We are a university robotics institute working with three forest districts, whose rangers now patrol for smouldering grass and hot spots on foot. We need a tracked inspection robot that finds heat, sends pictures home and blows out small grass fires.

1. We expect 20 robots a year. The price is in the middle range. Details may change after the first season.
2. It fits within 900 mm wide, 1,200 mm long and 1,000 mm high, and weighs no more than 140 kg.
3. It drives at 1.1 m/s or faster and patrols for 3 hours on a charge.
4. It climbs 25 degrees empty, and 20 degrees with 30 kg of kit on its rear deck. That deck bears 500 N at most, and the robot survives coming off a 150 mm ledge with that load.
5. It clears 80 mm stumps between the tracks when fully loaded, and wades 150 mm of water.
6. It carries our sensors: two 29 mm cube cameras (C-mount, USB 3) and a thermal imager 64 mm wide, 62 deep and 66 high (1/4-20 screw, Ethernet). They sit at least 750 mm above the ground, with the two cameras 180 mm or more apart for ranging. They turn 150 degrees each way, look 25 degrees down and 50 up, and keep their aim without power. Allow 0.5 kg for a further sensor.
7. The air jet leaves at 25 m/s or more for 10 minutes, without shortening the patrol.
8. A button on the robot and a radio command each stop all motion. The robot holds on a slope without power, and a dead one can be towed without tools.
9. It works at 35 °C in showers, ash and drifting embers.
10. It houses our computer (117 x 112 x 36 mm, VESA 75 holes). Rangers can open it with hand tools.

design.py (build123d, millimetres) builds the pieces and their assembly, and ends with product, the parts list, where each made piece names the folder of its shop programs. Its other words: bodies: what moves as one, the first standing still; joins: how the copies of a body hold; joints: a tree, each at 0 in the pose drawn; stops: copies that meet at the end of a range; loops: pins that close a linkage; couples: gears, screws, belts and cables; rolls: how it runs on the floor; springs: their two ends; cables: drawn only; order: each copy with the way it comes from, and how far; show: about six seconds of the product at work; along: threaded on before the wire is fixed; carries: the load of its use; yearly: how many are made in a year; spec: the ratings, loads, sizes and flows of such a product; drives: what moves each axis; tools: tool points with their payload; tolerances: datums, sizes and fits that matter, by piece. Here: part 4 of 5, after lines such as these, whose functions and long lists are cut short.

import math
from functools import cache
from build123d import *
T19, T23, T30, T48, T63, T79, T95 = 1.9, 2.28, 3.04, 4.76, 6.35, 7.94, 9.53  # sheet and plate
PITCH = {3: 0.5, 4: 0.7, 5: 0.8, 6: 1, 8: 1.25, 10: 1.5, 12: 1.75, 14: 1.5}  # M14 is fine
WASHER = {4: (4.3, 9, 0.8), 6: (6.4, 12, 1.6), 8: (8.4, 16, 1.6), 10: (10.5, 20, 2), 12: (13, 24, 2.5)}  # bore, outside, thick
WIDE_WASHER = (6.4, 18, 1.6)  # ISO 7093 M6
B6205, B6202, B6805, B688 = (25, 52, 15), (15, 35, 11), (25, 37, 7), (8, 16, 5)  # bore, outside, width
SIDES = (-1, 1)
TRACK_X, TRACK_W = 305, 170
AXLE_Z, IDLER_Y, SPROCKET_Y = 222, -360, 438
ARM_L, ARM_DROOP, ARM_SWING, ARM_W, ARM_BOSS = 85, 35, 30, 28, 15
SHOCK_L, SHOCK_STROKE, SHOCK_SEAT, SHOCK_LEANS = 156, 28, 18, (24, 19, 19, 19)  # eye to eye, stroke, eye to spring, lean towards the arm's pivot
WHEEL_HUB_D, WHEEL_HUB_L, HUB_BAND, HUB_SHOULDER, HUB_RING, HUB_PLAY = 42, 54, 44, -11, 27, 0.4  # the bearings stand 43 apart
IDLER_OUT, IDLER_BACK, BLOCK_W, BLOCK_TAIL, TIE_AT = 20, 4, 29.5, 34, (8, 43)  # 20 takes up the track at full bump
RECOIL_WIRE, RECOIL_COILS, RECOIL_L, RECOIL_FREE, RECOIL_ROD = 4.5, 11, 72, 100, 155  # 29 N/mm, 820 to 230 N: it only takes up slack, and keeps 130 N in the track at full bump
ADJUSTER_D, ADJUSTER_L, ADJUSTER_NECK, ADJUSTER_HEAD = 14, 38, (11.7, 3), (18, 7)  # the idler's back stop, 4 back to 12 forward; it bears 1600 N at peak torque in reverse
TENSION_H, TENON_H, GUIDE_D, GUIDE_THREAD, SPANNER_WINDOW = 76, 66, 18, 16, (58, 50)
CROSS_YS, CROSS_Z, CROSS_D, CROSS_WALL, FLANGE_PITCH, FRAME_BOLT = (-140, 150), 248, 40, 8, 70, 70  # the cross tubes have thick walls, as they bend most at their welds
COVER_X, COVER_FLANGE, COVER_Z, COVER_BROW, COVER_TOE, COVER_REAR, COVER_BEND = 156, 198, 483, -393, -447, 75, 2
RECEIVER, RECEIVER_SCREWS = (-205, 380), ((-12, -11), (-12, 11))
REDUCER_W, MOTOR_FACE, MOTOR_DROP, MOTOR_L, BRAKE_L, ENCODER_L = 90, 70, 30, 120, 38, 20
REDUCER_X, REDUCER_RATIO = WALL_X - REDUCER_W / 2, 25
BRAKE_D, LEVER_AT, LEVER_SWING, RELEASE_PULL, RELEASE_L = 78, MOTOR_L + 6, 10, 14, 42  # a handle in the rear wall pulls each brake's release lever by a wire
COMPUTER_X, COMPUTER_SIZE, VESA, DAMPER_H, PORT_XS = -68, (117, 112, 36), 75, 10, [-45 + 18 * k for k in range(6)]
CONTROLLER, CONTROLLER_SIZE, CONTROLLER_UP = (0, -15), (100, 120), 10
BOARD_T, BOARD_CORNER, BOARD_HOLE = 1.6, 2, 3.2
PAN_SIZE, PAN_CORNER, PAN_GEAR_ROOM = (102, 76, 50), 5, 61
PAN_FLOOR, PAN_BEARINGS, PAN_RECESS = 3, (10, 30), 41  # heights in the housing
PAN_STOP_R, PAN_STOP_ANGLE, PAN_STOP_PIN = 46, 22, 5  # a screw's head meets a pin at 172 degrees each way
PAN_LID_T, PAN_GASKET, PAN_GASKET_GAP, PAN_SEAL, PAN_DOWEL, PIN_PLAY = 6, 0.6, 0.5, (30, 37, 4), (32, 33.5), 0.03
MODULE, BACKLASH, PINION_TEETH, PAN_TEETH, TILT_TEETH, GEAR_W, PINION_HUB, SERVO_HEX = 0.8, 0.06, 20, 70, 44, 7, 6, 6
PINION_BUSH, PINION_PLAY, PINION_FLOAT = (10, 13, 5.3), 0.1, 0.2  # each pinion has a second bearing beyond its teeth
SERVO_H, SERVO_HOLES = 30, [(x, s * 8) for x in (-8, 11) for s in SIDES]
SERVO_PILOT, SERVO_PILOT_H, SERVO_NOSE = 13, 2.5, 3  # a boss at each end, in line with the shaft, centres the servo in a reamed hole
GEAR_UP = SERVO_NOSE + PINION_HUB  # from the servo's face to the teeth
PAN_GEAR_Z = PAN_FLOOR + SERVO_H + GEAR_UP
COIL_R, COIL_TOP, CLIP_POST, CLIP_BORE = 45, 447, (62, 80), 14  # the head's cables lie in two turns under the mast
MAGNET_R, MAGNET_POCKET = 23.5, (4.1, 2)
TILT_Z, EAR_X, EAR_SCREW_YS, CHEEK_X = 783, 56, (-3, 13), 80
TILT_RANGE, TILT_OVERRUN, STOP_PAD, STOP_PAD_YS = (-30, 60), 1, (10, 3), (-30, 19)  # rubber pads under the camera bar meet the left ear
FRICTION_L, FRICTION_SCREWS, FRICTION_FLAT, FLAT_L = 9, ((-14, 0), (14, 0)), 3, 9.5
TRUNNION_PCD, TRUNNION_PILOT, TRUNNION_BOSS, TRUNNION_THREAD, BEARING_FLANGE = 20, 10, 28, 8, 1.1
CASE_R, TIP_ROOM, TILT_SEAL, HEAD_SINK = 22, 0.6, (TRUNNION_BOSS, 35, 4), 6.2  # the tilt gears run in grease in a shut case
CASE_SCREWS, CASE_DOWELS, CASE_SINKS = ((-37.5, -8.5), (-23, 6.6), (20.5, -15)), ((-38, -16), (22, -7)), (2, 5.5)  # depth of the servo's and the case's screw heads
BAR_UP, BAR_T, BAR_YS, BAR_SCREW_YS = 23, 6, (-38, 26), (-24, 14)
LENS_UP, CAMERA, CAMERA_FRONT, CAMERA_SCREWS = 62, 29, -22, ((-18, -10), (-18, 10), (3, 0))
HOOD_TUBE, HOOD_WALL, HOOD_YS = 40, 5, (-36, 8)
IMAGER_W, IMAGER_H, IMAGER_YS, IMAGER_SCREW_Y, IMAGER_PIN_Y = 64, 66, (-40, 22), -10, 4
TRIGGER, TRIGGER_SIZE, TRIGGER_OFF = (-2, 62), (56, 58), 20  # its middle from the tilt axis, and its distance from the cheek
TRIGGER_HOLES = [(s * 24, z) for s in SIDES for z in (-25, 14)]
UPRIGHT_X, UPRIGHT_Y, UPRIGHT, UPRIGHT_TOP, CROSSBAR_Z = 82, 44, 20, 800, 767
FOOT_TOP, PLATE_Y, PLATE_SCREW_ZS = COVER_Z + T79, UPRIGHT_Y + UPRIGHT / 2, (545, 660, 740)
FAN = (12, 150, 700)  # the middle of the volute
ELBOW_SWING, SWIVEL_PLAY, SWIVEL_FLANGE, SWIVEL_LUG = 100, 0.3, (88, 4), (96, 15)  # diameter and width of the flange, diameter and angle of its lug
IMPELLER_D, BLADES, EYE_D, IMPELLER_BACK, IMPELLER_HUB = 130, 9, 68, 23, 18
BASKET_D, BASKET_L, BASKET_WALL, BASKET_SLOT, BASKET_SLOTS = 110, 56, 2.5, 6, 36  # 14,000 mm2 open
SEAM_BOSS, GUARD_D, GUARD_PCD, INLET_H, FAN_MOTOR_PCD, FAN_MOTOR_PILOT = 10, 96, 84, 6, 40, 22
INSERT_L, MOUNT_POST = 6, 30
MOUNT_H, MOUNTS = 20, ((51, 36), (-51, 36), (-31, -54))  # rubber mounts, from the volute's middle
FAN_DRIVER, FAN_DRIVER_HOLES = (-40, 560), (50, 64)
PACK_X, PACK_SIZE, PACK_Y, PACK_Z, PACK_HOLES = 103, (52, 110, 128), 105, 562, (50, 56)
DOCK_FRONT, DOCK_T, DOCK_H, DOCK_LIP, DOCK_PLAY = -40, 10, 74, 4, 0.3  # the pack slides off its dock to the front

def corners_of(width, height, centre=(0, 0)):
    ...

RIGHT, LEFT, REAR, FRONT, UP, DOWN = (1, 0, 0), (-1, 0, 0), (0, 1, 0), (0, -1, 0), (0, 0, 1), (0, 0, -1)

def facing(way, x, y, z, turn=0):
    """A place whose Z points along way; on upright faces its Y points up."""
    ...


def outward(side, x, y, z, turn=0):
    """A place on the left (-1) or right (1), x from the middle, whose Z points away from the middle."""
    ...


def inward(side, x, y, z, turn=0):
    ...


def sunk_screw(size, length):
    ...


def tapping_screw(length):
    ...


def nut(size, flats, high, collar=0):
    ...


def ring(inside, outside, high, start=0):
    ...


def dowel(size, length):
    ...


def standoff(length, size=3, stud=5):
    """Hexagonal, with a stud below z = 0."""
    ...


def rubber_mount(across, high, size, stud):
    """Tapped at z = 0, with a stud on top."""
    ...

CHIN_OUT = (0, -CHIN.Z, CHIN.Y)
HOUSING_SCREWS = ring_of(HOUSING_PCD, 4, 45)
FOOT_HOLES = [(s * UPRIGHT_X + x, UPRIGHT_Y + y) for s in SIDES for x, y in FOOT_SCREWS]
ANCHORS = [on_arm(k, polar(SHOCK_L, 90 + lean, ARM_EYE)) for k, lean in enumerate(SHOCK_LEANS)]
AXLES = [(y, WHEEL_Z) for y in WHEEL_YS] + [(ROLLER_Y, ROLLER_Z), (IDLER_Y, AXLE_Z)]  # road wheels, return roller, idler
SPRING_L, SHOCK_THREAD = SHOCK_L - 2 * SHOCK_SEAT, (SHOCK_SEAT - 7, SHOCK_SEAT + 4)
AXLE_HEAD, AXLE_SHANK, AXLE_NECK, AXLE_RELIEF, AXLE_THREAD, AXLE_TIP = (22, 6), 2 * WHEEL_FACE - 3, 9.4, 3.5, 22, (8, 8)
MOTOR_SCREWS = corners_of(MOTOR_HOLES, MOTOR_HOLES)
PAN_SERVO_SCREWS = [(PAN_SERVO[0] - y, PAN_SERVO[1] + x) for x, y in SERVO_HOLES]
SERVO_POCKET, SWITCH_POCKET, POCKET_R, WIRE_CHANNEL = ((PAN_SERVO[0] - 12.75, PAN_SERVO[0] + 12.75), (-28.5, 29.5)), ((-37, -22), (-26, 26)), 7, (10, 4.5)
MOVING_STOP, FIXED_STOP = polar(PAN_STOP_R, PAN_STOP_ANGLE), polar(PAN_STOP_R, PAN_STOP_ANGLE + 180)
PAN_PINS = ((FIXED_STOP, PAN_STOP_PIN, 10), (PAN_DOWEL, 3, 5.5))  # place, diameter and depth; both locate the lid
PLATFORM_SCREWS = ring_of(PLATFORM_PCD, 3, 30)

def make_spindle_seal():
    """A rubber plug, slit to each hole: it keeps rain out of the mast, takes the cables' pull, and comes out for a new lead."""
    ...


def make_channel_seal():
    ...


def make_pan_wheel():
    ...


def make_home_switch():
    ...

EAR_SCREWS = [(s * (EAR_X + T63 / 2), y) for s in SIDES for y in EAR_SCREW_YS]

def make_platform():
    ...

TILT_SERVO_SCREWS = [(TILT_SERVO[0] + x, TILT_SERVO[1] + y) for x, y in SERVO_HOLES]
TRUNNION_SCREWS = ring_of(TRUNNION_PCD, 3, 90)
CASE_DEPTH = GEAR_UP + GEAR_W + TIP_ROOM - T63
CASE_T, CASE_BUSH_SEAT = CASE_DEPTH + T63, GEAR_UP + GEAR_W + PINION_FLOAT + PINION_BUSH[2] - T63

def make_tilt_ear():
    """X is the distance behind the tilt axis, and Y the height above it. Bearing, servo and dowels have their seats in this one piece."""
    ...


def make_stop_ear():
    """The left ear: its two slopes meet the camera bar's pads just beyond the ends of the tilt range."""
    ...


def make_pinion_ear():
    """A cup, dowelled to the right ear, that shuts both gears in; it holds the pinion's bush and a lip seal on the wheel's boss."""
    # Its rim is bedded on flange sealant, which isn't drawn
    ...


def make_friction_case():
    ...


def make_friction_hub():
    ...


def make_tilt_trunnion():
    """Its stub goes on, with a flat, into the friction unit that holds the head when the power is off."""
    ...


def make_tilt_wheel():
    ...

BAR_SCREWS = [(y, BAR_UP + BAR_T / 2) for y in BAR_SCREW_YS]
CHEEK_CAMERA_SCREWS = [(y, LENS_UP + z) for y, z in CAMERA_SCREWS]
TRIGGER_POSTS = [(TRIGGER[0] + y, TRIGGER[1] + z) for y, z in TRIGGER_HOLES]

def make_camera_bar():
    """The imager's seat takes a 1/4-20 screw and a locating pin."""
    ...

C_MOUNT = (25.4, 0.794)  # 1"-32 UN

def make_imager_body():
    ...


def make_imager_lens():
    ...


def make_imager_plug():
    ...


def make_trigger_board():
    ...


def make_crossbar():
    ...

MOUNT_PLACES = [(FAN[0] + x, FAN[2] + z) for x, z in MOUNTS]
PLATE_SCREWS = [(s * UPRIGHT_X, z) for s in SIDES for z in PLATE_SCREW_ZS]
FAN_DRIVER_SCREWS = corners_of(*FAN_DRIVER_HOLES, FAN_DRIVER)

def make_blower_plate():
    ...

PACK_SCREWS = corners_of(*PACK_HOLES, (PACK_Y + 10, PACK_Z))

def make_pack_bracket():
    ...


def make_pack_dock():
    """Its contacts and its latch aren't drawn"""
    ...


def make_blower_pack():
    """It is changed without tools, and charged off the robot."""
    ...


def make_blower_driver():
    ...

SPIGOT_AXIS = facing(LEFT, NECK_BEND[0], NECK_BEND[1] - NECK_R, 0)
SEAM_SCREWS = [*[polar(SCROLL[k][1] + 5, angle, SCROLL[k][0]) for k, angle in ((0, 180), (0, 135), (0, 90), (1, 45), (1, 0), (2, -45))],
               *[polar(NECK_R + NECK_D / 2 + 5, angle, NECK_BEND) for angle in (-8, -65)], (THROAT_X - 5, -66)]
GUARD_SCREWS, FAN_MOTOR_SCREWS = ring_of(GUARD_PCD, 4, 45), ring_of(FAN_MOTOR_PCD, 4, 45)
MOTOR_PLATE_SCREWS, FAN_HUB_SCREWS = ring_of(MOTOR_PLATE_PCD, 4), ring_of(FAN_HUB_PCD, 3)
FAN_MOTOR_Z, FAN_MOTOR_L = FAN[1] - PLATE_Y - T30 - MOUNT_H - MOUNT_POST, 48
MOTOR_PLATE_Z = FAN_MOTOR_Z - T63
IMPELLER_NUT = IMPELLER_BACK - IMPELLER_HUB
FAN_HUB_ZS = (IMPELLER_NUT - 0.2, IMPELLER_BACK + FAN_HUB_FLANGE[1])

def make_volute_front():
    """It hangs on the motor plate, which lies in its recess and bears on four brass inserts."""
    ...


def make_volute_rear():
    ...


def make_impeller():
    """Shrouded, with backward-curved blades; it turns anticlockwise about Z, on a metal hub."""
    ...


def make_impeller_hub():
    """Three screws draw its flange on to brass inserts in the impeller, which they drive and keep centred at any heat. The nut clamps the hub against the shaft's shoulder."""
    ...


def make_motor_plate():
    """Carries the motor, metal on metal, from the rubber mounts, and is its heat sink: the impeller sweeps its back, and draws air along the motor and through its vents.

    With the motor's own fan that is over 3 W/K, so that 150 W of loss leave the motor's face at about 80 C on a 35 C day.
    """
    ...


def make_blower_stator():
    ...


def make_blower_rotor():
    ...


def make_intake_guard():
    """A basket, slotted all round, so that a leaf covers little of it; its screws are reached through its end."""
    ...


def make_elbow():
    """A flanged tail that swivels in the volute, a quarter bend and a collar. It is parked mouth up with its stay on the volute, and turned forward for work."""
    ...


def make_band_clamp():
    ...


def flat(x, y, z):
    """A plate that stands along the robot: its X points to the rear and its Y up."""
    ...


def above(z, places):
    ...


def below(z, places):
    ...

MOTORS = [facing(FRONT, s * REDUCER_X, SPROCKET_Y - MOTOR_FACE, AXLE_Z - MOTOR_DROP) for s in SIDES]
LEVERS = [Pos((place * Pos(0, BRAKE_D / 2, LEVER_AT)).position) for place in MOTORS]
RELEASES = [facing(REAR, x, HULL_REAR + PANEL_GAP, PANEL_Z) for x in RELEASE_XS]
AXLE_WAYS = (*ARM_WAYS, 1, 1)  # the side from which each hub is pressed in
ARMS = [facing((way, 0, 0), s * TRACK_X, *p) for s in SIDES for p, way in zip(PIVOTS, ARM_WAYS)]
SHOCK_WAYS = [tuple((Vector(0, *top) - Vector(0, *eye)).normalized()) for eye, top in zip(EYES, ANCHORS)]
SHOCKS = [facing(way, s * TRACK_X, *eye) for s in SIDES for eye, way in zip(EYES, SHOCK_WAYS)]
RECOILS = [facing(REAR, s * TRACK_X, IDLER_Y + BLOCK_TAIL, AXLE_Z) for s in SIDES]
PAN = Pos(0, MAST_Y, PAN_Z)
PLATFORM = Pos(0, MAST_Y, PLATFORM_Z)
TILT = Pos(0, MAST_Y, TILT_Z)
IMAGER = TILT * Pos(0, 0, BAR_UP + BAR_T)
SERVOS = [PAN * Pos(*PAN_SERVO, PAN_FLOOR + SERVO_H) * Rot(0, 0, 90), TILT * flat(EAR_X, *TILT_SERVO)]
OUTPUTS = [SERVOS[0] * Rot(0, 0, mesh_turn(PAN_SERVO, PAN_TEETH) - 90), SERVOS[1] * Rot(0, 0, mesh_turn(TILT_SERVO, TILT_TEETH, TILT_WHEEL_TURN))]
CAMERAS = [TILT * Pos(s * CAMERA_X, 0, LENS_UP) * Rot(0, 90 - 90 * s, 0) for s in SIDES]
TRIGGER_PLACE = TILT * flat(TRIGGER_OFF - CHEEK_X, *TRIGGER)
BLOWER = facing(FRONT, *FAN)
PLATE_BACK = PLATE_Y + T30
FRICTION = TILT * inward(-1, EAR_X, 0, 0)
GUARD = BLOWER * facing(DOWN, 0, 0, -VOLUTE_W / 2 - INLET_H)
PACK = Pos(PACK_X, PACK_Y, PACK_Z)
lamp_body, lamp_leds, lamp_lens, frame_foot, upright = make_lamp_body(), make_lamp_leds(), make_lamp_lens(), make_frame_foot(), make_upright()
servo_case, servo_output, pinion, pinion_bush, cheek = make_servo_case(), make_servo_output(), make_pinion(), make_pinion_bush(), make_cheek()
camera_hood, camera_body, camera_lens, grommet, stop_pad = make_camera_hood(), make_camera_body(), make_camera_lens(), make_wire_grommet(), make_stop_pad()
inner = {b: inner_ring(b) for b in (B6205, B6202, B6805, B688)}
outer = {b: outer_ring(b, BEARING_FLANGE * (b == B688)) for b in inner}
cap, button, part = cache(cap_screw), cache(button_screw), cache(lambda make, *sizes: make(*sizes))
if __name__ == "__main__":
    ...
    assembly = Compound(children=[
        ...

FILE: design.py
        PAN * Pos(0, 0, PAN_GEAR_Z) * make_pan_wheel(),  # Pan wheel
        PAN * Pos(-MAGNET_R, 0, PAN_GEAR_Z) * dowel(4, 2),  # Home magnet
        PAN * Pos(SWITCH_POCKET[0][1], 0, PAN_RECESS - 1) * make_home_switch(),  # Home switch
        PAN * Pos(*FIXED_STOP, PAN_SIZE[2] - PAN_PINS[0][2]) * dowel(PAN_STOP_PIN, 20),  # Fixed stop pin
        PAN * Pos(*PAN_DOWEL, PAN_SIZE[2] - PAN_PINS[1][2]) * dowel(3, 12),  # Lid pin
        PLATFORM * facing(DOWN, *MOVING_STOP, 0) * cap(4, 10),  # Pan stop screw
        PLATFORM * Pos(*MOVING_STOP, T30) * nut(4, 7, 3.2, 1.8),  # Pan stop nut
        PLATFORM * Pos(0, 0, 2) * make_spindle_seal(),  # Spindle seal
        PAN * facing(FRONT, 0, -PAN_SIZE[1] / 2, 0) * make_channel_seal(),  # Channel seal
        *[place * servo_case for place in SERVOS],  # Servo case
        *[place * servo_output for place in OUTPUTS],  # Servo output
        *[place * Pos(0, 0, SERVO_NOSE) * pinion for place in OUTPUTS],  # Pinion
        *[place * Pos(0, 0, GEAR_UP + GEAR_W + PINION_FLOAT) * pinion_bush for place in SERVOS],  # Pinion bush
        *[PAN * place * button(3, 8) for place in below(0, PAN_SERVO_SCREWS)],  # Pan servo screw
        PLATFORM * make_platform(),  # Platform
        *[PLATFORM * place * part(ring, *WASHER[4]) for place in above(T30, PLATFORM_SCREWS)],  # Platform washer
        *[PLATFORM * place * cap(4, 8) for place in above(T30 + WASHER[4][2], PLATFORM_SCREWS)],  # Platform screw, thread lock
        TILT * flat(EAR_X, 0, 0) * make_tilt_ear(),  # Tilt ear
        TILT * flat(-EAR_X - T63, 0, 0) * make_stop_ear(),  # Stop ear
        TILT * flat(EAR_X + T63, 0, 0) * make_pinion_ear(),  # Pinion ear
        TILT * flat(EAR_X + T63 + CASE_DEPTH, 0, 0) * ring(*TILT_SEAL),  # Tilt seal
        *[TILT * flat(EAR_X, *p) * part(dowel, 3, 12) for p in CASE_DOWELS],  # Gear case pin
        *[TILT * flat(EAR_X + T63 + CASE_T - CASE_SINKS[1], *p) * button(3, 16) for p in CASE_SCREWS],  # Gear case screw
        FRICTION * make_friction_case(),  # Friction case
        FRICTION * make_friction_hub(),  # Friction hub
        *[FRICTION * place * button(3, 8) for place in above(3, FRICTION_SCREWS)],  # Friction screw
        *[PLATFORM * place * button(3, 8) for place in below(0, EAR_SCREWS)],  # Ear screw
        *[TILT * flat(EAR_X + T63 - CASE_SINKS[0], *p) * button(3, 10) for p in TILT_SERVO_SCREWS],  # Tilt servo screw
        *[TILT * outward(s, EAR_X + T63 + BEARING_FLANGE - B688[2], 0, 0) * outer[B688] for s in SIDES],  # Tilt bearing outer
        *[TILT * outward(s, EAR_X + T63 + BEARING_FLANGE - B688[2], 0, 0) * inner[B688] for s in SIDES],  # Tilt bearing inner
        TILT * inward(-1, CHEEK_X, 0, 0) * make_tilt_trunnion(),  # Tilt trunnion
        TILT * inward(1, CHEEK_X, 0, 0) * make_tilt_wheel(),  # Tilt wheel
        *[TILT * flat(x, 0, 0) * cheek for x in (-CHEEK_X - T63, CHEEK_X)],  # Cheek
        *[TILT * outward(s, CHEEK_X + T63, *p) * button(3, 12) for s in SIDES for p in TRUNNION_SCREWS + BAR_SCREWS],  # Cheek screw
        TILT * Pos(0, 0, BAR_UP) * make_camera_bar(),  # Camera bar
        *[TILT * Pos(-EAR_X - T63 / 2, y, BAR_UP) * stop_pad for y in STOP_PAD_YS],  # Stop pad
        *[place * Pos(HOOD_TUBE / 2 - HOOD_WALL - CAMERA / 2, 0, 0) * camera_hood for place in CAMERAS],  # Camera hood
        *[place * camera_body for place in CAMERAS],  # Optical camera
        *[place * facing(FRONT, 0, CAMERA_FRONT, 0) * camera_lens for place in CAMERAS],  # Camera lens
        *[TILT * inward(s, CHEEK_X, *p) * button(3, 16) for s in SIDES for p in CHEEK_CAMERA_SCREWS],  # Camera screw
        IMAGER * make_imager_body(),  # Thermal imager
        IMAGER * facing(FRONT, 0, IMAGER_YS[0], IMAGER_H / 2) * make_imager_lens(),  # Imager lens
        IMAGER * Pos(IMAGER_W / 2, -10, 20) * make_imager_plug(),  # Imager plug
        IMAGER * facing(DOWN, 0, IMAGER_SCREW_Y, -BAR_T) * cap(6.35, 12.7),  # Imager screw
        IMAGER * Pos(0, IMAGER_PIN_Y, -BAR_T) * dowel(4, 10),  # Imager pin
        *[TILT * flat(-CHEEK_X, *p) * part(standoff, TRIGGER_OFF) for p in TRIGGER_POSTS],  # Trigger standoff
        TRIGGER_PLACE * make_trigger_board(),  # Trigger board
        *[TRIGGER_PLACE * place * button(3, 6) for place in above(BOARD_T, TRIGGER_HOLES)],  # Trigger screw

        *[Pos(s * UPRIGHT_X, UPRIGHT_Y, COVER_Z) * frame_foot for s in SIDES],  # Frame foot
        *[place * cap(6, 16) for place in above(FOOT_TOP, FOOT_HOLES)],  # Foot screw
        *[Pos(s * UPRIGHT_X, UPRIGHT_Y, FOOT_TOP) * upright for s in SIDES],  # Upright
        *[facing(DOWN, s * UPRIGHT_X, UPRIGHT_Y, COVER_Z + 0.24) * part(sunk_screw, 8, 25) for s in SIDES],  # Upright screw
        Pos(0, UPRIGHT_Y, CROSSBAR_Z) * make_crossbar(),  # Crossbar
        *[outward(s, UPRIGHT_X + UPRIGHT / 2, UPRIGHT_Y, CROSSBAR_Z) * button(6, 35) for s in SIDES],  # Crossbar screw
        facing(FRONT, 0, PLATE_BACK, 0) * make_blower_plate(),  # Blower plate
        *[facing(REAR, x, PLATE_BACK + T30 * (x > 0 and z < PLATE_SCREW_ZS[2]), z) * cap(5, 16) for x, z in PLATE_SCREWS],  # Plate screw, thread lock
        Location() * make_pack_bracket(),  # Pack bracket
        PACK * make_pack_dock(),  # Pack dock
        PACK * make_blower_pack(),  # Blower pack
        *[facing(LEFT, PACK_X - T30, *p) * button(4, 8) for p in PACK_SCREWS],  # Pack screw
        facing(REAR, FAN_DRIVER[0], PLATE_BACK, FAN_DRIVER[1]) * make_blower_driver(),  # Blower driver
        *[facing(FRONT, x, PLATE_Y, z) * button(4, 10) for x, z in FAN_DRIVER_SCREWS],  # Blower driver screw, thread lock
        *[facing(REAR, x, PLATE_BACK, z) * part(rubber_mount, 15, MOUNT_H, 5, 7) for x, z in MOUNT_PLACES],  # Blower mount
        *[facing(FRONT, x, PLATE_Y, z) * button(5, 10) for x, z in MOUNT_PLACES],  # Mount screw
        *[BLOWER * place * part(standoff, MOUNT_POST, 5, 6) for place in above(FAN_MOTOR_Z, MOUNTS)],  # Mount post
        BLOWER * Pos(0, 0, MOTOR_PLATE_Z) * make_motor_plate(),  # Motor plate
        *[BLOWER * place * button(4, 12) for place in above(FAN_MOTOR_Z, MOTOR_PLATE_SCREWS)],  # Motor plate screw, thread lock
        *[BLOWER * place * part(ring, 4, 5, INSERT_L, -INSERT_L) for place in above(MOTOR_PLATE_Z, MOTOR_PLATE_SCREWS)],  # Mount insert
        BLOWER * make_volute_front(),  # Volute front
        BLOWER * make_volute_rear(),  # Volute rear
        *[BLOWER * place * part(tapping_screw, 19) for place in below(-SEAM_BOSS, SEAM_SCREWS)],  # Volute screw
        BLOWER * make_blower_stator(),  # Blower stator
        BLOWER * make_blower_rotor(),  # Blower rotor
        *[BLOWER * place * button(4, 12) for place in below(MOTOR_PLATE_Z, FAN_MOTOR_SCREWS)],  # Blower motor screw
        BLOWER * make_impeller(),  # Impeller
        BLOWER * make_impeller_hub(),  # Impeller hub
        *[BLOWER * place * part(ring, 3, 4, INSERT_L, -INSERT_L) for place in above(IMPELLER_BACK, FAN_HUB_SCREWS)],  # Impeller insert
        *[BLOWER * place * button(3, 8) for place in above(FAN_HUB_ZS[1], FAN_HUB_SCREWS)],  # Impeller screw, thread lock
        BLOWER * facing(DOWN, 0, 0, FAN_HUB_ZS[0]) * ring(*WIDE_WASHER),  # Impeller washer
        BLOWER * facing(DOWN, 0, 0, FAN_HUB_ZS[0] - WIDE_WASHER[2]) * nut(6, 10, 5.2, 1.8),  # Impeller nut
        GUARD * make_intake_guard(),  # Intake guard
        *[GUARD * place * part(tapping_screw, 9.5) for place in above(BASKET_WALL, GUARD_SCREWS)],  # Guard screw
        BLOWER * make_elbow(),  # Elbow
        BLOWER * SPIGOT_AXIS * make_band_clamp(),  # Band clamp
    ])


# ================================================================ product
def batch(name, each=1, k=0):
    """The names of the k-th batch of a piece's copies."""
    return [f"{name}-{k * each + n + 1}" for n in range(each)]


def one(name, k=0):
    return f"{name}-{k + 1}"


def made(name, material, finish, **more):
    return {name: {"folder": name.lower().replace(" ", "_"), "material": material, "finish": finish, **more}}


def thread(d, start, end, pitch=None, male=False):
    return {"male": male, "d": d, "pitch": pitch or PITCH[d], "from": list(start), "to": list(end)}


def threads(d, places, z0, z1, pitch=None, male=False):
    """Threads along the Z of each place, from z0 to z1."""
    places = [p if isinstance(p, Location) else Pos(*p) for p in places]
    return [thread(d, (p * Pos(0, 0, z0)).position, (p * Pos(0, 0, z1)).position, pitch, male) for p in places]


def unit(bought, finish, grams, material="aluminium 6061-T6", **more):
    return {"bought": bought, "finish": finish, "material": material, "grams": grams, **more}


def screws(bought, *names, finish="stainless steel", **more):
    return {name: {"bought": bought, "finish": finish, **more} for name in names}


ORIGIN = [(0, 0)]
SHEET, BAR, STAINLESS, FREE_STAINLESS = "aluminium 5052-H32", "aluminium 6061-T6", "stainless steel 304", "stainless steel 303"
BLACK, BRIGHT, DARK, BLACK_PLASTIC = "#1c1c1f paint", "aluminium", "blackened steel", "#26272c plastic"
REDUCER = "right-angle hypoid reducer 25:1, hollow shaft 25, 90 N m"
MOTOR = "brushless motor 48 V 650 W 3000 rpm, 86 frame, with Hall sensors, 4 N m spring brake 12 V 16 W with hand release lever, and 1024-line encoder"
SERVO = "bus servo 12 V 25 W, 1.6 N m rated, 4.9 N m stall, 60 rpm, 6 hexagon shaft, 13 pilots, multi-turn absolute encoder"
FAN_MOTOR = "brushless blower motor 36 V 800 W 11000 rpm, fan-cooled, with Hall sensors"
LAMP = "LED work lamp 12 V 10 W IP67"
OPTICAL = "industrial camera 1280 x 1024, USB 3, 5 V 3 W, trigger input, C-mount"
THERMAL = "thermal imager 384 x 288, Ethernet, 12 V 4 W, with lens and terminal plug"
SHOCK = "hydraulic shock absorber with spring seat and sealed PTFE-lined eye, 156 eye to eye, stroke 28, 1 N s/mm"
TORQUE_UNIT = "constant-torque friction hinge 1 N m, D-bore 8"
RELEASE = "latching pull handle with wire, stroke 14, M22, IP65, with NC switch 12 V 2 A"
BLOWER_PACK = "lithium blower pack 36 V 5 Ah with protection board, thermistor and 40 A fuse, on a latching slide dock"
CONNECTOR = "keyed and latched modular connector: 2 USB 3, 1 Ethernet and 24 contacts of 5 A"
PANEL_THREAD = dict(pitch=1.5, male=True)

# Every screw that goes into metal without a locking nut gets thread lock, which also seals the tapped holes that go through; only some names say so
# All ball bearings are sealed on both sides (2RS); their balls and seals aren't drawn
PIECES = {
    **{k: v for name in ("Hull tub", "Hull side", "Deck frame", "Prow", "Prow top") for k, v in made(name, SHEET, BLACK).items()},
    **{k: v for name in ("Cross tube", "Bumper", "Frame flange", "Floor rail", "Floor rib", "Frame plate", "Pan housing", "Pan lid", "Blower plate") for k, v in made(name, BAR, BLACK).items()},
    **{k: v for name in ("Swing arm", "Sprocket", "Drive housing", "Deck stiffener", "Bearing spacer", "Pan spindle", "Platform", "Tilt trunnion", "Cheek",
                         "Camera bar", "Camera hood", "Frame foot", "Upright", "Crossbar", "Road wheel", "Idler wheel", "Wheel hub", "Roller collar", "Stop ear", "Impeller hub",
                         "Motor plate") for k, v in made(name, BAR, BRIGHT).items()},
    **{k: v for name in ("Tilt ear", "Pinion ear") for k, v in made(name, BAR, "black anodised aluminium").items()},
    **{k: v for name in ("Equipment tray", "Battery hood", "Rear lid", "Socket bracket") for k, v in made(name, SHEET, BRIGHT).items()},
    **{k: v for name in ("Cover", "Hatch", "Mast foot", "Mast tube", "Mast plate") for k, v in made(name, STAINLESS, "stainless steel").items()},
    **{k: v for name in ("Buffer pin", "Frame sleeve", "Seal sleeve", "Axle spacer") for k, v in made(name, FREE_STAINLESS, "stainless steel").items()},
    **{k: v for name in ("Volute front", "Volute rear", "Impeller", "Elbow", "Intake guard") for k, v in made(name, "PA12", BLACK_PLASTIC).items()},
    **{k: v for name in ("Deck gasket", "Hatch gasket") for k, v in made(name, "foam", "black rubber").items()},  # closed-cell EPDM
    **{k: v for name in ("Pan wheel", "Tilt wheel") for k, v in made(name, "aluminium 7075-T6", BRIGHT).items()},  # hard anodised
    **{k: v for name in ("Controller board", "Trigger board") for k, v in made(name, "FR4", "green plastic").items()},  # conformal coated, as the trigger board stands in the open
    **made("Wheel axle", FREE_STAINLESS, "stainless steel", threads=threads(12, ORIGIN, AXLE_SHANK + AXLE_RELIEF, AXLE_SHANK + AXLE_THREAD, male=True)),
    **made("Spring guide", FREE_STAINLESS, "stainless steel", threads=threads(8, ORIGIN, 0, GUIDE_THREAD)),
    **made("Bearing block", BAR, BRIGHT, threads=threads(8, [facing(RIGHT, 0, 0, 0)], BLOCK_TAIL, HUB_BAND / 2)),
    **made("Track adjuster", "brass C360", "brass", threads=threads(ADJUSTER_D, ORIGIN, 0, ADJUSTER_L - ADJUSTER_NECK[1], male=True)),
    **made("Tension plate", STAINLESS, "stainless steel", threads=threads(ADJUSTER_D, ORIGIN, 0, T95)),
    **made("Pivot pin", "stainless steel 420", "stainless steel"),
    **made("Pinion", "alloy steel 42CrMo4", "zinc steel"),
    **made("Stop buffer", "rubber EPDM", "black rubber"),
    **made("Pack bracket", SHEET, BLACK),
    **made("Battery pad", "foam", "dark grey plastic"),
    **made("Sprocket rim", "acetal (POM)", "#1e1e22 plastic"),
    **made("Pan gasket", "rubber EPDM", "black rubber"),
    **made("Pinion bush", "phosphor bronze", "bronze"),
    **made("Arm spring", "spring steel", "zinc steel"),
    **made("Recoil spring", "spring steel", "zinc steel"),
    **made("Drive shaft", "alloy steel 42CrMo4", DARK),

    "Track": unit("corded rubber track belt 170 x 72 x 32 links", "#33353b rubber", 8500, "rubber NR"),
    "Arm bush": unit("flanged bush ISO 3547 16 x 18 x 12, bronze-backed and PTFE-lined", "bronze", 7, "phosphor bronze"),
    "Thrust washer": unit("shim washer 12.3 x 30 x 1, hard-rolled stainless", "stainless steel", 4.6, "stainless spring steel 301"),
    "Shock body": unit(SHOCK, BLACK, 70),
    "Shock rod": unit(SHOCK, "chrome", 16, "hardened shaft steel", threads=threads(6, ORIGIN, *SHOCK_THREAD, male=True)),
    "Shock eye": unit("screw-on shock eye M6 with spring seat and sealed PTFE-lined bore 8", "zinc steel", 35, "steel C45", threads=threads(6, ORIGIN, SHOCK_THREAD[0] - 1, SHOCK_THREAD[1])),
    "Reducer case": unit(REDUCER, "#8b95a1 paint", 2300, "aluminium A380", threads=threads(8, [outward(s, REDUCER_W / 2, 0, 0) * Pos(*p) for s in SIDES for p in HOUSING_SCREWS], 0, -14.5)
                         + threads(6, [facing(FRONT, 0, -MOTOR_FACE, -MOTOR_DROP) * Pos(*p) for p in MOTOR_SCREWS], 0, -14)),
    "Reducer output": unit(REDUCER, "steel", 1000, "case-hardening steel 16MnCr5"),
    "Reducer input": unit(REDUCER, "steel", 200, "case-hardening steel 16MnCr5"),
    "Motor stator": unit(MOTOR, BLACK, 2500),
    "Motor rotor": unit(MOTOR, "steel", 1100, "steel C45"),
    "Motor brake": unit(MOTOR, "zinc steel", 780, "mild steel S235"),
    "Brake lever": unit(MOTOR, "zinc steel", 20, "mild steel S235"),
    "Motor encoder": unit(MOTOR, BLACK_PLASTIC, 70, "PBT-GF30"),
    "Motor driver": unit("brushless motor driver 48 V 30 A, 60 A peak, RS-485, with a hard-wired enable input", "#2b4d8f paint", 600),
    "Battery": unit("lithium battery 48 V 30 Ah with protection board, thermistor, fused charge port and handle", "#2f62b5 plastic", 10500, "ABS V0"),

    "Main fuse": unit("fuse holder with 60 A 58 V bolt-down fuse", BLACK_PLASTIC, 70, "PBT-GF30 V0"),
    "Service fuse": unit("fuse holder with 10 A 58 V blade fuse", BLACK_PLASTIC, 25, "PBT-GF30 V0"),
    "Contactor": unit("contactor 48 V 100 A with precharge resistor, coil 12 V 4 W", BLACK_PLASTIC, 250, "PBT-GF30 V0"),
    "Terminal block": unit("terminal block 6 x 80 A with link bars", BLACK_PLASTIC, 130, "PBT-GF30 V0"),
    "Computer converter": unit("fused DC converter 48 V to 19 V 5 A", BRIGHT, 220),
    "Service converter": unit("fused DC converter 48 V to 12 V 15 A", BRIGHT, 260),
    "Router": unit("4G and Wi-Fi router with GNSS, 12 V 6 W", "#3a3d42 paint", 150),
    "Antenna": unit("4G, Wi-Fi and GNSS puck antenna, M12 x 1.5, IP67, with its seal", BLACK_PLASTIC, 90, "ASA", threads=threads(12, ORIGIN, -12, 0, **PANEL_THREAD)),
    "Antenna nut": unit("lock nut M12 x 1.5, brass", "brass", 6, "brass C360", threads=threads(12, ORIGIN, 0, 5, 1.5)),
    "Mini computer": unit("mini computer 19 V 40 W with fan, 117 x 112 x 36", "#3a3d42 paint", 600, threads=threads(4, corners_of(VESA, VESA), 0, 8)),
    "Isolator": unit("battery isolator switch 48 V 100 A, M22 neck", "#b3261e plastic", 150, "PA6-GF30 V0", threads=threads(22, ORIGIN, 0, 12, **PANEL_THREAD)),
    "Stop button": unit("emergency stop button 22 mm, latching, 2 NC, 5 A", "#d01c14 plastic", 70, "PC V0", threads=threads(22, ORIGIN, -18, 0, **PANEL_THREAD)),
    "Charge socket": unit("charge socket 54.6 V 10 A with cap, M22", "chrome", 50, STAINLESS, threads=threads(22, ORIGIN, -16, 0, **PANEL_THREAD)),
    "Panel nut": unit("panel nut M22 x 1.5", "stainless steel", 8, STAINLESS, threads=threads(22, ORIGIN, 0, 4, 1.5)),
    "Release body": unit(RELEASE, "chrome", 60, STAINLESS, threads=threads(22, ORIGIN, -18, 0, **PANEL_THREAD)),
    "Release handle": unit(RELEASE, "#e0b020 plastic", 40, STAINLESS),
    "Hull fan": unit("fan 80 x 80 x 38, 48 V 9 W, IP68, speed set by its own thermistor", BLACK_PLASTIC, 190, "PBT-GF30 V0"),
    "Inlet filter": unit("sunk louvre filter for an 80 fan, with ember mesh, washable mat and gasket", "stainless steel", 130, STAINLESS),
    "Outlet louvre": unit("rain louvre for an 80 fan, with ember mesh and gasket", "stainless steel", 120, STAINLESS),
    "Bonded seal": unit("bonded seal M8, 8.7 x 14 x 1", "zinc steel", 0.7, "mild steel S235"),
    "Frame bolt": unit("hexagon flange bolt DIN 6921 M10 x 70, A2-70", "stainless steel", 54, STAINLESS, threads=threads(10, ORIGIN, 26 - FRAME_BOLT, -FRAME_BOLT, male=True)),
    **{name: unit("wide washer ISO 7093 M6", "stainless steel", 2.8, STAINLESS) for name in ("Pin washer", "Impeller washer")},
    "Spindle seal": unit("slit five-hole cable seal for a 20 bore", "black rubber", 4, "rubber EPDM"),
    "Wire grommet": unit("single-wire seal for a 5 hole", "black rubber", 0.2, "silicone"),
    "Pan seal": unit("lip seal 30 x 37 x 4", "black rubber", 3, "rubber NBR"),
    "Tilt seal": unit("lip seal 28 x 35 x 4", "black rubber", 3, "rubber NBR"),
    "Cover socket": unit(CONNECTOR, "#8d9096 plastic", 70, "PC V0"),
    "Cover plug": unit(CONNECTOR, "#8d9096 plastic", 110, "PC V0"),
    "Cable clip": unit("rubber-lined P-clip 14, M4", "stainless steel", 7, STAINLESS),
    "Clip post": unit(f"hexagon standoff M4 x {CLIP_POST[1]}, male-female", "stainless steel", 26, FREE_STAINLESS,
                      threads=threads(4, ORIGIN, 0, -6, male=True) + threads(4, ORIGIN, CLIP_POST[1], CLIP_POST[1] - 8)),
    "Friction case": unit(TORQUE_UNIT, "zinc steel", 16, "zinc"),
    "Friction hub": unit(TORQUE_UNIT, "steel", 8, "steel C45"),
    "Channel seal": unit("neutral-cure silicone paste, black", "black rubber", 0.3, "silicone"),
    "Panel seal": unit("sealing washer 22 x 27 x 1", "black rubber", 0.3, "rubber EPDM"),
    "Radio receiver": unit("radio control receiver 12 V 1 W with stop relay and stub antenna, IP65", "#34333d plastic", 130, "ASA", threads=threads(4, RECEIVER_SCREWS, 0, 8)),
    "Lamp LEDs": unit(LAMP, "#e6d873 plastic", 6, "FR4"),
    "Lamp lens": unit(LAMP, "clear", 10, "PC"),
    "Lamp body": unit(LAMP, "chrome", 130, "aluminium A380", threads=threads(10, ORIGIN, 0, -12, 1, male=True)),
    "Servo case": unit(SERVO, "#222222 plastic", 62, threads=threads(3, SERVO_HOLES, 0, -7) + threads(3, SERVO_HOLES, -SERVO_H, 7 - SERVO_H)),
    "Servo output": unit(SERVO, "steel", 8, STAINLESS),
    "Home switch": unit("Hall home switch 12 V 10 mA", BLACK_PLASTIC, 2, "ABS"),
    "Optical camera": unit(OPTICAL, "#202024 paint", 70, threads=threads(3, [facing(LEFT, -CAMERA / 2, y, z) for y, z in CAMERA_SCREWS], 0, -5.5)
                           + threads(C_MOUNT[0], [facing(FRONT, 0, CAMERA_FRONT, 0)], 4, -1, C_MOUNT[1])),
    "Camera lens": unit("C-mount lens 6 mm f/1.8", "#17161c paint", 55, threads=threads(C_MOUNT[0], ORIGIN, 4, 0, C_MOUNT[1], male=True)),
    "Thermal imager": unit(THERMAL, "#c22d5c paint", 300, threads=threads(6.35, [(0, IMAGER_SCREW_Y)], 0, 8, 1.27)),
    "Imager lens": unit(THERMAL, "#1b1b1b paint", 90),
    "Imager plug": unit(THERMAL, "#4fae5c plastic", 8, "PA6"),
    "Imager screw": unit("socket cap screw 1/4-20 UNC x 1/2", "stainless steel", 5, STAINLESS, threads=threads(6.35, ORIGIN, 0, -12.7, 1.27, True)),
    "Blower pack": unit(BLOWER_PACK, "#96ce50 plastic", 1300, "PC-ABS V0"),
    "Pack dock": unit(BLOWER_PACK, BLACK_PLASTIC, 80, "PA6-GF30 V0", threads=threads(4, [facing(LEFT, 0, y - PACK_Y, z - PACK_Z) for y, z in PACK_SCREWS], 0, -8)),
    "Blower driver": unit("brushless blower driver 36 V 30 A with a 12 V stop relay that, without power, cuts its supply and puts braking resistors across the motor's phases", BLACK, 300, threads=threads(4, corners_of(*FAN_DRIVER_HOLES), 0, 8)),
    "Blower stator": unit(FAN_MOTOR, BLACK, 380, threads=threads(4, FAN_MOTOR_SCREWS, FAN_MOTOR_Z, FAN_MOTOR_Z + 7)),
    "Blower rotor": unit(FAN_MOTOR, "steel", 190, "steel C45", threads=threads(6, ORIGIN, IMPELLER_NUT - 11, IMPELLER_NUT + 1, male=True)),
    "Blower mount": unit("rubber mount 15 x 20, M5", "black rubber", 10, "rubber EPDM", threads=threads(5, ORIGIN, 0, 8) + threads(5, ORIGIN, MOUNT_H, MOUNT_H + 7, male=True)),
    "Mount post": unit(f"hexagon standoff M5 x {MOUNT_POST}, male-female", "stainless steel", 14, FREE_STAINLESS,
                       threads=threads(5, ORIGIN, 0, -6, male=True) + threads(5, ORIGIN, MOUNT_POST, MOUNT_POST - 9)),
    "Computer damper": unit("rubber mount 12 x 10, M4", "black rubber", 5, "rubber EPDM", threads=threads(4, ORIGIN, 0, 6.4) + threads(4, ORIGIN, DAMPER_H, DAMPER_H + 6, male=True)),
    "Band clamp": unit("worm-drive band clamp 80-100, 12 x 0.7", DARK, 30, STAINLESS, flexible=True),
    "Shaft seal": unit("lip seal 32 x 47 x 7", "black rubber", 12, "rubber NBR"),
    "Key": unit("parallel key DIN 6885 A 8 x 7 x 28", "steel", 11, "steel C45"),
    "End washer": unit("shaft end washer 11 x 40 x 4", "stainless steel", 36, STAINLESS),
    "Wheel circlip": unit("circlip DIN 472 35 x 1.5", DARK, 4, "stainless spring steel 301", flexible=True),
    "Pan circlip": unit("circlip DIN 472 37 x 1.5", DARK, 4, "stainless spring steel 301", flexible=True),
    "Spindle circlip": unit("circlip DIN 471 25 x 1.2", DARK, 2, "stainless spring steel 301", flexible=True),
    "Tilt bearing outer": unit("flanged ball bearing F688-2RS", "steel", 3, "stainless steel 420"),
    "Tilt bearing inner": unit("flanged ball bearing F688-2RS", "steel", 1.5, "stainless steel 420"),
    "Thumb screw": unit("knurled thumb screw M5 x 10", "stainless steel", 12, FREE_STAINLESS, threads=threads(5, ORIGIN, 0, -10, male=True)),
    "Blanking plug": unit("rubber blanking plug for a 6 hole", "black rubber", 0.3, "rubber EPDM"),
    "Bumper plug": unit("rubber plug for a 35 x 4 tube", "black rubber", 7, "rubber EPDM"),
    "Gland nut": unit("gland lock nut M16 x 1.5", BLACK_PLASTIC, 2, "PA6", threads=threads(16, ORIGIN, 0, 4.5, 1.5)),
    **{name: unit(f"hexagon standoff M3 x {length}, male-female", "stainless steel", length / 5, FREE_STAINLESS, threads=threads(3, ORIGIN, 0, -5, male=True) + threads(3, ORIGIN, length, length - 7))
       for name, length in (("Controller standoff", CONTROLLER_UP), ("Trigger standoff", TRIGGER_OFF))},
    **screws("BEARING 6205", "Drive bearing outer", "Drive bearing inner", finish="steel"),
    **screws("BEARING 6202", "Wheel bearing outer", "Wheel bearing inner", finish="steel"),
    **screws("BEARING 6805", "Pan bearing outer", "Pan bearing inner", finish="steel"),
    **screws("ORING 104x2", "Housing O-ring", finish="black rubber"),
    **screws("ORING 24x2.5", "Pivot O-ring", finish="black rubber"),
    **screws("GLAND M16", "Cable gland", finish=BLACK_PLASTIC),
    **screws("MAGNET 4x2", "Home magnet"),
    **screws("INSERT M3x6", "Impeller insert", finish="brass"),
    **screws("INSERT M4x6", "Mount insert", finish="brass"),
    **screws("CLINCH M4", "Filter nut", material="stainless steel 420"),  # the hardened kind, for stainless sheet up to 90 HRB
    **screws("CLINCH M5", "Hatch nut", material="stainless steel 420"),  # likewise
    **screws("CLINCH M5", "Nose nut"),
    **screws("FOOT 10x3", "Stop pad", finish="black rubber"),
    **screws(f"ROD M8x{RECOIL_ROD}", "Recoil rod"),
    **screws("ISO2338 8x28", "Eye pin"),
    **screws("ISO2338 3x12", "Lid pin", "Gear case pin"),
    **screws("ISO2338 4x10", "Imager pin"),
    **screws("ISO2338 5x20", "Fixed stop pin"),
    **screws("ISO4762 M4x8", "Unit screw, thread lock", "Platform screw, thread lock"),
    **screws("ISO4762 M4x10", "Pan stop screw"),
    **screws("ISO4762 M4x50", "Fan screw"),
    **screws("ISO4762 M5x10", "Driver screw, thread lock"),
    **screws("ISO4762 M5x16", "Plate screw, thread lock", finish=DARK),
    **screws("ISO4762 M6x10", "Hood screw, thread lock", "Side screw"),
    **screws("ISO4762 M6x12", "Tray screw, thread lock"),
    **screws("ISO4762 M6x14", "Mast screw"),
    **screws("ISO4762 M6x16", "Foot screw"),
    **screws("ISO4762 M6x20", "Motor screw"),
    **screws("ISO4762 M8x30", "Housing screw"),
    **screws("ISO4762 M8x35", "Rim screw"),
    **screws("ISO4762 M10x25", "End screw, thread lock"),
    **screws("ISO7380 M3x6", "Controller screw", "Trigger screw"),
    **screws("ISO7380 M3x8", "Friction screw", "Pan servo screw", "Ear screw", "Impeller screw, thread lock"),
    **screws("ISO7380 M3x10", "Tilt servo screw"),
    **screws("ISO7380 M3x12", "Pan lid screw", "Cheek screw"),
    **screws("ISO7380 M3x16", "Camera screw", "Gear case screw"),
    **screws("ISO7380 M4x6", "Pan front screw"),
    **screws("ISO7380 M4x8", "Damper screw", "Clip screw", "Pack screw", "Filter screw", "Bracket screw, thread lock"),
    **screws("ISO7380 M4x10", "Receiver screw", "Blower driver screw, thread lock", finish=DARK),
    **screws("ISO7380 M4x12", "Pan housing screw", "Fuse screw", "Socket screw", "Blower motor screw", "Motor plate screw, thread lock"),
    **screws("ISO7380 M5x10", "Mount screw", finish=DARK),
    **screws("ISO7380 M5x10", "Cover screw, thread lock", "Nose screw"),
    **screws("ISO7380 M5x12", "Lid screw, thread lock"),
    **screws("ISO7380 M6x16", "Pin screw, thread lock"),
    **screws("ISO7380 M6x35", "Crossbar screw"),
    **screws("ISO10642 M8x25", "Upright screw"),
    **screws("TAPPING 3.5x9.5", "Guard screw"),
    **screws("TAPPING 3.5x19", "Volute screw"),
    **screws("ISO4035 M10x1", "Lamp nut"),
    **screws("ISO4035 M14x1.5", "Adjuster lock nut"),
    **screws("ISO10511 M4", "Pan stop nut", "Fuse nut", "Fan nut", "Socket nut"),
    **screws("ISO7040 M6", "Impeller nut"),
    **screws("ISO7040 M8", "Recoil nut"),
    **screws("ISO7040 M10", "Frame nut"),
    **screws("ISO7040 M12", "Axle nut"),
    **screws("ISO7089 M4", "Platform washer"),
    **screws("ISO7089 M6", "Deck washer", "Hatch washer"),
    **screws("ISO7089 M8", "Rim washer"),
    **screws("ISO7089 M10", "Frame washer"),
    **screws("ISO7089 M12", "Axle washer"),
}


def hinge(name, on, at, axis, **more):
    return {"name": name, "type": "hinge", "on": on, "moves": name, "at": list(at), "axis": list(axis), **more}


def slide(name, on, at, axis, **more):
    return {**hinge(name, on, at, axis, **more), "type": "slide"}


def joined(how, firsts, seconds):
    """Each of the first copies with each of the second."""
    return [[a, b, how] for a in firsts for b in seconds]


def spring_between(copy, place, first, second, length):
    return {"copy": copy, "from": [first, list(place.position)], "to": [second, list((place * Pos(0, 0, length)).position)]}


def put(names, way=None, travel=0, **more):
    return {"put": names if isinstance(names, list) else [names], **({"from": list(way), "travel": travel} if way else {}), **more}


def group(name, *steps):
    return {"group": name, "steps": list(steps)}


def bearing(name, k):
    return [one(f"{name} bearing outer", k), one(f"{name} bearing inner", k)]


BODIES, JOINTS, JOINS, LOOPS, COUPLES, STOP_LIST, SPRING_LIST, DRIVES = {"hull": []}, [], [], [], [], [], [], []
DRIVE_STEPS, GEAR_STEPS = [], []

# ---------------------------------------------------------------- the two sides
for i, (s, hand) in enumerate(zip(SIDES, ("left", "right"))):
    out, inboard, x = (s, 0, 0), (-s, 0, 0), s * TRACK_X
    sprocket_name, rotor_name, inner_plate, outer_plate = f"{hand} sprocket", f"{hand} rotor", *batch("Frame plate", 2, i)
    BODIES[sprocket_name] = [one(n, i) for n in ("Drive shaft", "Seal sleeve", "Sprocket", "End washer", "End screw, thread lock", "Reducer output")] + [
        c for n, each in (("Drive bearing inner", 2), ("Key", 2), ("Sprocket rim", 2), ("Rim washer", 6), ("Rim screw", 6)) for c in batch(n, each, i)]
    BODIES[rotor_name] = [one("Motor rotor", i), one("Reducer input", i)]
    JOINTS += [hinge(sprocket_name, "hull", (x, SPROCKET_Y, AXLE_Z), RIGHT), hinge(rotor_name, "hull", MOTORS[i].position, (0, s, 0))]
    COUPLES += [{"follows": rotor_name, "drive": sprocket_name, "ratio": REDUCER_RATIO, "between": [one("Reducer input", i), one("Reducer output", i)], "unit": True}]
    DRIVES += [{"joint": sprocket_name, "by": [one("Motor stator", i), one("Motor rotor", i)], "rated": 44, "peak": 88, "speed": 720, "brake": True}]
    JOINS += joined("press", batch("Drive bearing outer", 2, i) + [one("Shaft seal", i)], [one("Drive housing", i)])
    JOINS += joined("press", batch("Drive bearing inner", 2, i) + batch("Key", 2, i), [one("Drive shaft", i)])  # k5 seats and P9 keyways, drawn at their nominal sizes
    JOINS += [[one("Motor rotor", i), one("Reducer input", i), "press"]]
    pins = [c for n, each in (("Pivot pin", 6), ("Buffer pin", 8), ("Frame sleeve", 4)) for c in batch(n, each, i)]
    JOINS += joined("press", pins, [inner_plate])
    JOINS += joined("weld", [one("Hull side", i)], ["Hull tub-1", "Deck frame-1", "Bumper-1", *batch("Cross tube", 2), *batch("Floor rib", 3)]) + [[one("Floor rail", i), "Hull tub-1", "weld"]]  # TIG fillets
    JOINS += [[flange, tube, "weld"] for flange, tube in zip(batch("Frame flange", 2, i), batch("Cross tube", 2))]

    # Pulled for towing at a walk, a handle stands out, frees its brake and cuts the drives.
    release, lever, grip = f"{hand} release", f"{hand} brake lever", [one("Release body", i), one("Release handle", i)]
    BODIES.update({release: grip[1:], lever: [one("Brake lever", i)]})
    JOINTS += [slide(release, "hull", RELEASES[i].position, REAR, range=[0, RELEASE_PULL], holds_by=grip), hinge(lever, "hull", LEVERS[i].position, LEFT)]
    COUPLES += [{"follows": lever, "drive": release, "ratio": LEVER_SWING / RELEASE_PULL, "cable": True}]
    STOP_LIST += [{"joint": release, "at": end, "between": grip} for end in (0, RELEASE_PULL)]

    carriers, axle_steps, outer_wheels = [], [], []
    for k, ((y, z), way) in enumerate(zip(AXLES, AXLE_WAYS)):
        a, idler, front, back = 6 * i + k, k == 5, (way, 0, 0), (-way, 0, 0)
        name = f"{hand} " + (f"road wheel {k + 1}" if k < 4 else "idler" if idler else "return roller")
        on = f"{hand} arm {k + 1}" if k < 4 else f"{hand} recoil" if idler else "hull"
        wheels = batch("Idler wheel", 2, i) if idler else batch("Road wheel", 2, 5 * i + k)
        carrier = one("Swing arm", 4 * i + k) if k < 4 else one("Bearing block" if idler else "Roller collar", i)
        hub, clips, rings = one("Wheel hub", a), batch("Wheel circlip", 2, a), batch("Wheel bearing outer", 2, a)
        seat_steps = [put(carrier), put(hub, front, 45), put(clips[0], back, 15), put(clips[1], front, 15), put(bearing("Wheel", 2 * a), back, 15),
                      put(one("Axle spacer", a), front, 45), put(bearing("Wheel", 2 * a + 1), front, 15)]
        if k < 4:
            n, up, down = 4 * i + k, SHOCK_WAYS[k], tuple(-Vector(SHOCK_WAYS[k]))
            shock, piston, pin = f"{hand} shock {k + 1}", f"{hand} piston {k + 1}", one("Eye pin", n)
            bushes, seals = batch("Arm bush", 2, n), batch("Pivot O-ring", 2, n)
            tube, plunger, eye, spring = (one(piece, n) for piece in ("Shock body", "Shock rod", "Shock eye", "Arm spring"))
            BODIES.update({on: [carrier, *bushes, *seals, pin, hub, *clips, *rings], shock: [tube], piston: [plunger, eye]})
            JOINTS += [hinge(on, "hull", ARMS[n].position, front, range=[0, ARM_SWING]), hinge(shock, "hull", (x, *ANCHORS[k]), RIGHT), slide(piston, shock, SHOCKS[n].position, up)]
            LOOPS += [{"between": [piston, on], "at": list(SHOCKS[n].position), "axis": list(RIGHT)}]
            STOP_LIST += [{"joint": on, "at": 0, "between": [plunger, tube]}, {"joint": on, "at": ARM_SWING, "between": [carrier, one("Stop buffer", n)]}]
            SPRING_LIST += [spring_between(spring, SHOCKS[n] * Pos(0, 0, SHOCK_SEAT), piston, shock, SPRING_L)]
            JOINS += joined("press", [*bushes, pin], [carrier])
            seat_steps += [put(copy, side, 15) for pair in (bushes, seals) for copy, side in zip(pair, (back, front))]
            seat_steps += [group(shock, put([tube, plunger]), put(spring, down, 130), put(eye, down, 15)), put(f"@{shock}", up, 25), put(pin, front, 35)]
        elif idler:
            rod_, guide, spring, plate, adjuster, lock, stop = (
                one(piece, i) for piece in ("Recoil rod", "Spring guide", "Recoil spring", "Tension plate", "Track adjuster", "Adjuster lock nut", "Recoil nut"))
            BODIES[on] = [carrier, hub, *clips, *rings, rod_, guide, stop]
            # To fit a track, the adjuster is backed off and the recoil nut, on its head, draws the idler back; the nut then stands free at the rod's end.
            JOINTS += [slide(on, "hull", (x, y, z), FRONT, range=[0, IDLER_OUT])]
            STOP_LIST += [{"joint": on, "at": 0, "between": [guide, adjuster]}, {"joint": on, "at": IDLER_OUT, "between": [hub, inner_plate]}]
            SPRING_LIST += [spring_between(spring, RECOILS[i], on, "hull", RECOIL_L)]
            seat_steps += [put(rod_, REAR, 15), put(guide, REAR, 150), put(spring, REAR, 150), group(f"{hand} back stop", put(adjuster), put(lock, FRONT, 30), put(plate, FRONT, 20)),
                           put(f"@{hand} back stop", REAR, 85), put(stop, REAR, 15)]
        BODIES[name] = [*wheels, *(one(piece, a) for piece in ("Wheel axle", "Axle spacer", "Axle washer", "Axle nut")), *batch("Wheel bearing inner", 2, a)]
        JOINTS += [hinge(name, on, (x, y, z), RIGHT)]
        COUPLES += [{"follows": name, "drive": sprocket_name, "between": [wheels[1], one("Sprocket", i)], "belt": one("Track", i)}]
        JOINS += [[hub, carrier, "press"]] + joined("press", rings, [hub])
        JOINS += joined("press", batch("Wheel bearing inner", 2, a), [one("Wheel axle", a)])  # a push fit, which the axle nut clamps through wheels and spacer
        carriers += [group(f"{name} carrier", *seat_steps), put(f"@{name} carrier", out, 55)]
        axle_steps += [group(f"{name} axle", put(one("Wheel axle", a)), put(wheels[0], out, 105)), put(f"@{name} axle", inboard, 130)]
        outer_wheels += [wheels[1]]

    inner_rim, outer_rim = batch("Sprocket rim", 2, i)
    DRIVE_STEPS += [
        group(f"{hand} gearmotor", put([one(n, i) for n in ("Reducer case", "Reducer output", "Reducer input")]),
              put([one(n, i) for n in ("Motor stator", "Motor rotor", "Motor brake", "Brake lever", "Motor encoder")], FRONT, 40), put(batch("Motor screw", 4, i), FRONT, 30)),
        put(f"@{hand} gearmotor", path=[[-s * 42, 0, 0], [0, -18, 0], [0, 0, 250]]),
        group(f"{hand} shaft", put(one("Drive shaft", i)), put(bearing("Drive", 2 * i), inboard, 100), put(bearing("Drive", 2 * i + 1), out, 85), put(one("Key", 2 * i), UP, 10)),
        group(f"{hand} cartridge", put(one("Drive housing", i)), put(f"@{hand} shaft", inboard, 135), put(one("Seal sleeve", i), out, 65), put(one("Shaft seal", i), out, 65),
              put(one("Key", 2 * i + 1), UP, 10), put(one("Housing O-ring", i), inboard, 85)),
        put(f"@{hand} cartridge", out, 90), put(batch("Bonded seal", 4, i), out, 10), put(batch("Housing screw", 4, i), out, 35),
    ]
    GEAR_STEPS += [
        group(f"{hand} track frame", put(inner_plate), put(batch("Thrust washer", 6, 2 * i), out, 10), put(pins, out, 10), put(batch("Stop buffer", 4, i), out, 40), *carriers,
              put(batch("Thrust washer", 6, 2 * i + 1), out, 20), put(outer_plate, out, 15),
              *[put(batch(n, 6, 2 * i + u), way, 20) for u, way in enumerate((inboard, out)) for n in ("Pin washer", "Pin screw, thread lock")], *axle_steps),
        group(f"{hand} drive wheel", put(one("Sprocket", i)), put(inner_rim, inboard, 10), put(batch("Rim washer", 3, 2 * i), inboard, 35), put(batch("Rim screw", 3, 2 * i), inboard, 45)),
        put(f"@{hand} drive wheel", out, 100), put(one("End washer", i), out, 55), put(one("End screw, thread lock", i), out, 75),
        put(f"@{hand} track frame", out, 150), put(batch("Frame bolt", 4, i), out, 75),
        *[put(names, path=[[-s * 25, 0, 0], [0, 0, 200]]) for names in (batch("Frame washer", 4, i), batch("Frame nut", 4, i))],
        put(one("Track", i), out, 180),  # it slides on from the side, before the outer wheels shut its lugs in
        put(outer_wheels, out, 80), put(batch("Axle washer", 6, i), out, 45), put(batch("Axle nut", 6, i), out, 45),
        put(outer_rim, out, 80), put(batch("Rim washer", 3, 2 * i + 1), out, 50), put(batch("Rim screw", 3, 2 * i + 1), out, 85),
    ]

# ---------------------------------------------------------------- head and blower
BODIES["pan"] = [one(n) for n in ("Pan spindle", "Spindle circlip", "Pan wheel", "Home magnet", "Platform", "Pan stop screw", "Pan stop nut", "Spindle seal", "Tilt ear", "Stop ear", "Pinion ear",
                                  "Tilt seal", "Friction case")] + ["Servo case-2", "Pinion bush-2"] + [
    c for n, each in (("Pan bearing inner", 2), ("Platform washer", 3), ("Platform screw, thread lock", 3), ("Ear screw", 4), ("Tilt servo screw", 4), ("Tilt bearing outer", 2),
                      ("Friction screw", 2), ("Gear case pin", 2), ("Gear case screw", 3)) for c in batch(n, each)]
BODIES["tilt"] = [one(n) for n in ("Tilt trunnion", "Friction hub", "Tilt wheel", "Camera bar", "Thermal imager", "Imager lens", "Imager plug", "Imager screw", "Imager pin", "Trigger board")] + [
    c for n, each in (("Tilt bearing inner", 2), ("Cheek", 2), ("Cheek screw", 10), ("Camera hood", 2), ("Optical camera", 2), ("Camera lens", 2), ("Camera screw", 6), ("Trigger standoff", 4),
                      ("Trigger screw", 4), ("Stop pad", 2)) for c in batch(n, each)]
BODIES["pan pinion"], BODIES["tilt pinion"] = [[one(n, k) for n in ("Servo output", "Pinion")] for k in (0, 1)]
BODIES["impeller"] = ["Blower rotor-1", "Impeller-1", "Impeller hub-1", "Impeller washer-1", "Impeller nut-1", *batch("Impeller insert", 3), *batch("Impeller screw, thread lock", 3)]
BODIES["pack"] = ["Blower pack-1"]
JOINTS += [slide("pack", "hull", PACK.position, FRONT, range=[0, PACK_SIZE[1] / 2 - DOCK_FRONT - DOCK_T], comes_out=True, holds_by=["Pack dock-1", "Blower pack-1"])]
STOP_LIST += [{"joint": "pack", "at": 0, "between": ["Blower pack-1", "Pack dock-1"]}]
BODIES["elbow"] = ["Elbow-1"]
JOINTS += [hinge("elbow", "hull", (BLOWER * SPIGOT_AXIS).position, RIGHT, range=[0, ELBOW_SWING], holds_by=["Volute front-1", "Elbow-1"])]  # set by hand, with the band clamp slack
STOP_LIST += [{"joint": "elbow", "at": angle, "between": ["Elbow-1", half]} for angle, half in ((0, "Volute rear-1"), (ELBOW_SWING, "Volute front-1"))]
JOINTS += [hinge("pan", "hull", PLATFORM.position, UP, range=[-170, 170]),
           hinge("tilt", "pan", TILT.position, LEFT, range=list(TILT_RANGE), holds_by=["Friction case-1", "Friction hub-1"]),
           hinge("pan pinion", "hull", SERVOS[0].position, UP), hinge("tilt pinion", "pan", SERVOS[1].position, LEFT), hinge("impeller", "hull", FAN, FRONT)]
COUPLES += [{"follows": "pan pinion", "drive": "pan", "ratio": -PAN_TEETH / PINION_TEETH, "between": ["Pinion-1", "Pan wheel-1"]},
            {"follows": "tilt pinion", "drive": "tilt", "ratio": -TILT_TEETH / PINION_TEETH, "between": ["Pinion-2", "Tilt wheel-1"]}]
# The servos' torque limits are set to these peaks, which are below their stall.
DRIVES += [{"joint": "pan", "by": ["Servo case-1", "Servo output-1"], "rated": 4, "peak": 10, "speed": 60, "brake": False},
           {"joint": "tilt", "by": ["Servo case-2", "Servo output-2"], "rated": 3.3, "peak": 7, "speed": 40, "brake": False},
           {"joint": "impeller", "by": ["Blower stator-1", "Blower rotor-1"], "rated": 0.69, "peak": 0.8, "speed": 66000, "brake": False}]
JOINS += joined("weld", ["Hull tub-1", "Prow top-1"], ["Deck frame-1", "Prow-1"]) + joined("weld", ["Mast tube-1"], ["Mast foot-1", "Mast plate-1"])
JOINS += joined("weld", batch("Floor rib", 3), ["Hull tub-1"])
JOINS += joined("glue", ["Battery pad-1"], batch("Floor rib", 3)) + joined("glue", ["Battery pad-2"], ["Battery hood-1"]) + joined("glue", batch("Stop pad", 2), ["Camera bar-1"])  # self-adhesive
# The nuts are clinched and the knurled inserts heat-set
JOINS += joined("press", batch("Hatch nut", 2) + batch("Filter nut", 8), ["Cover-1"]) + joined("press", batch("Nose nut", 2), ["Hull tub-1"])
JOINS += joined("press", batch("Mount insert", 4), ["Volute front-1"]) + joined("press", batch("Impeller insert", 3), ["Impeller-1"])
JOINS += joined("snap", batch("Blanking plug", 4), ["Cover-1"]) + joined("press", batch("Bumper plug", 2), ["Bumper-1"])
JOINS += joined("glue", ["Channel seal-1"], ["Pan housing-1", "Mast plate-1"])  # cured in place: it seals by its bond, not by a squeeze
JOINS += joined("press", ["Fixed stop pin-1", "Lid pin-1", *batch("Wire grommet", 3)], ["Pan housing-1"]) + joined("press", ["Pan seal-1", "Pinion bush-1"], ["Pan lid-1"])
JOINS += joined("press", ["Spindle seal-1", "Pan wheel-1"], ["Pan spindle-1"])
JOINS += joined("press", ["Pinion bush-2", "Tilt seal-1"], ["Pinion ear-1"]) + joined("press", batch("Gear case pin", 2), ["Tilt ear-1"])
JOINS += [["Imager pin-1", "Camera bar-1", "press"], ["Impeller hub-1", "Impeller-1", "press"]]
JOINS += [["Home magnet-1", "Pan wheel-1", "glue"], ["Home switch-1", "Pan housing-1", "glue"]]
# The pan bearings' inner rings are pressed on. The others are push fits: their outer rings bear on the circlip and spacer between them, and the tilt bearings' inner rings on the trunnions' shoulders
JOINS += joined("press", batch("Pan bearing outer", 2), ["Pan housing-1"]) + joined("press", batch("Pan bearing inner", 2), ["Pan spindle-1"])
JOINS += [["Tilt bearing inner-1", "Tilt trunnion-1", "press"], ["Tilt bearing inner-2", "Tilt wheel-1", "press"]]
JOINS += joined("clamp", ["Band clamp-1"], ["Volute front-1", "Volute rear-1"])
JOINS += [[one("Lamp lens", k), one("Lamp body", k), "glue"] for k in (0, 1)]  # sealed in with silicone
JOINS += [["Tilt bearing outer-1", "Stop ear-1", "press"], ["Tilt bearing outer-2", "Tilt ear-1", "press"]]

HULL_STEPS = [
    put("Hull tub-1"), put(batch("Nose nut", 2), -Vector(CHIN_OUT), 10), put(batch("Floor rail", 2) + batch("Floor rib", 3), UP, 260), put("Hull side-1", LEFT, 10), put("Hull side-2", RIGHT, 10),
    put(batch("Cross tube", 2) + ["Bumper-1"], RIGHT, 490),
    put(batch("Frame flange", 2, 0), LEFT, 15), put(batch("Frame flange", 2, 1), RIGHT, 15), put("Deck frame-1", UP, 10), put("Prow-1", FRONT, 20), put("Prow top-1", FRONT, 20),
    put(batch("Nose screw", 2), CHIN_OUT, 14), put(["Side screw-1", "Bumper plug-1"], LEFT, 18), put(["Side screw-2", "Bumper plug-2"], RIGHT, 18),
]
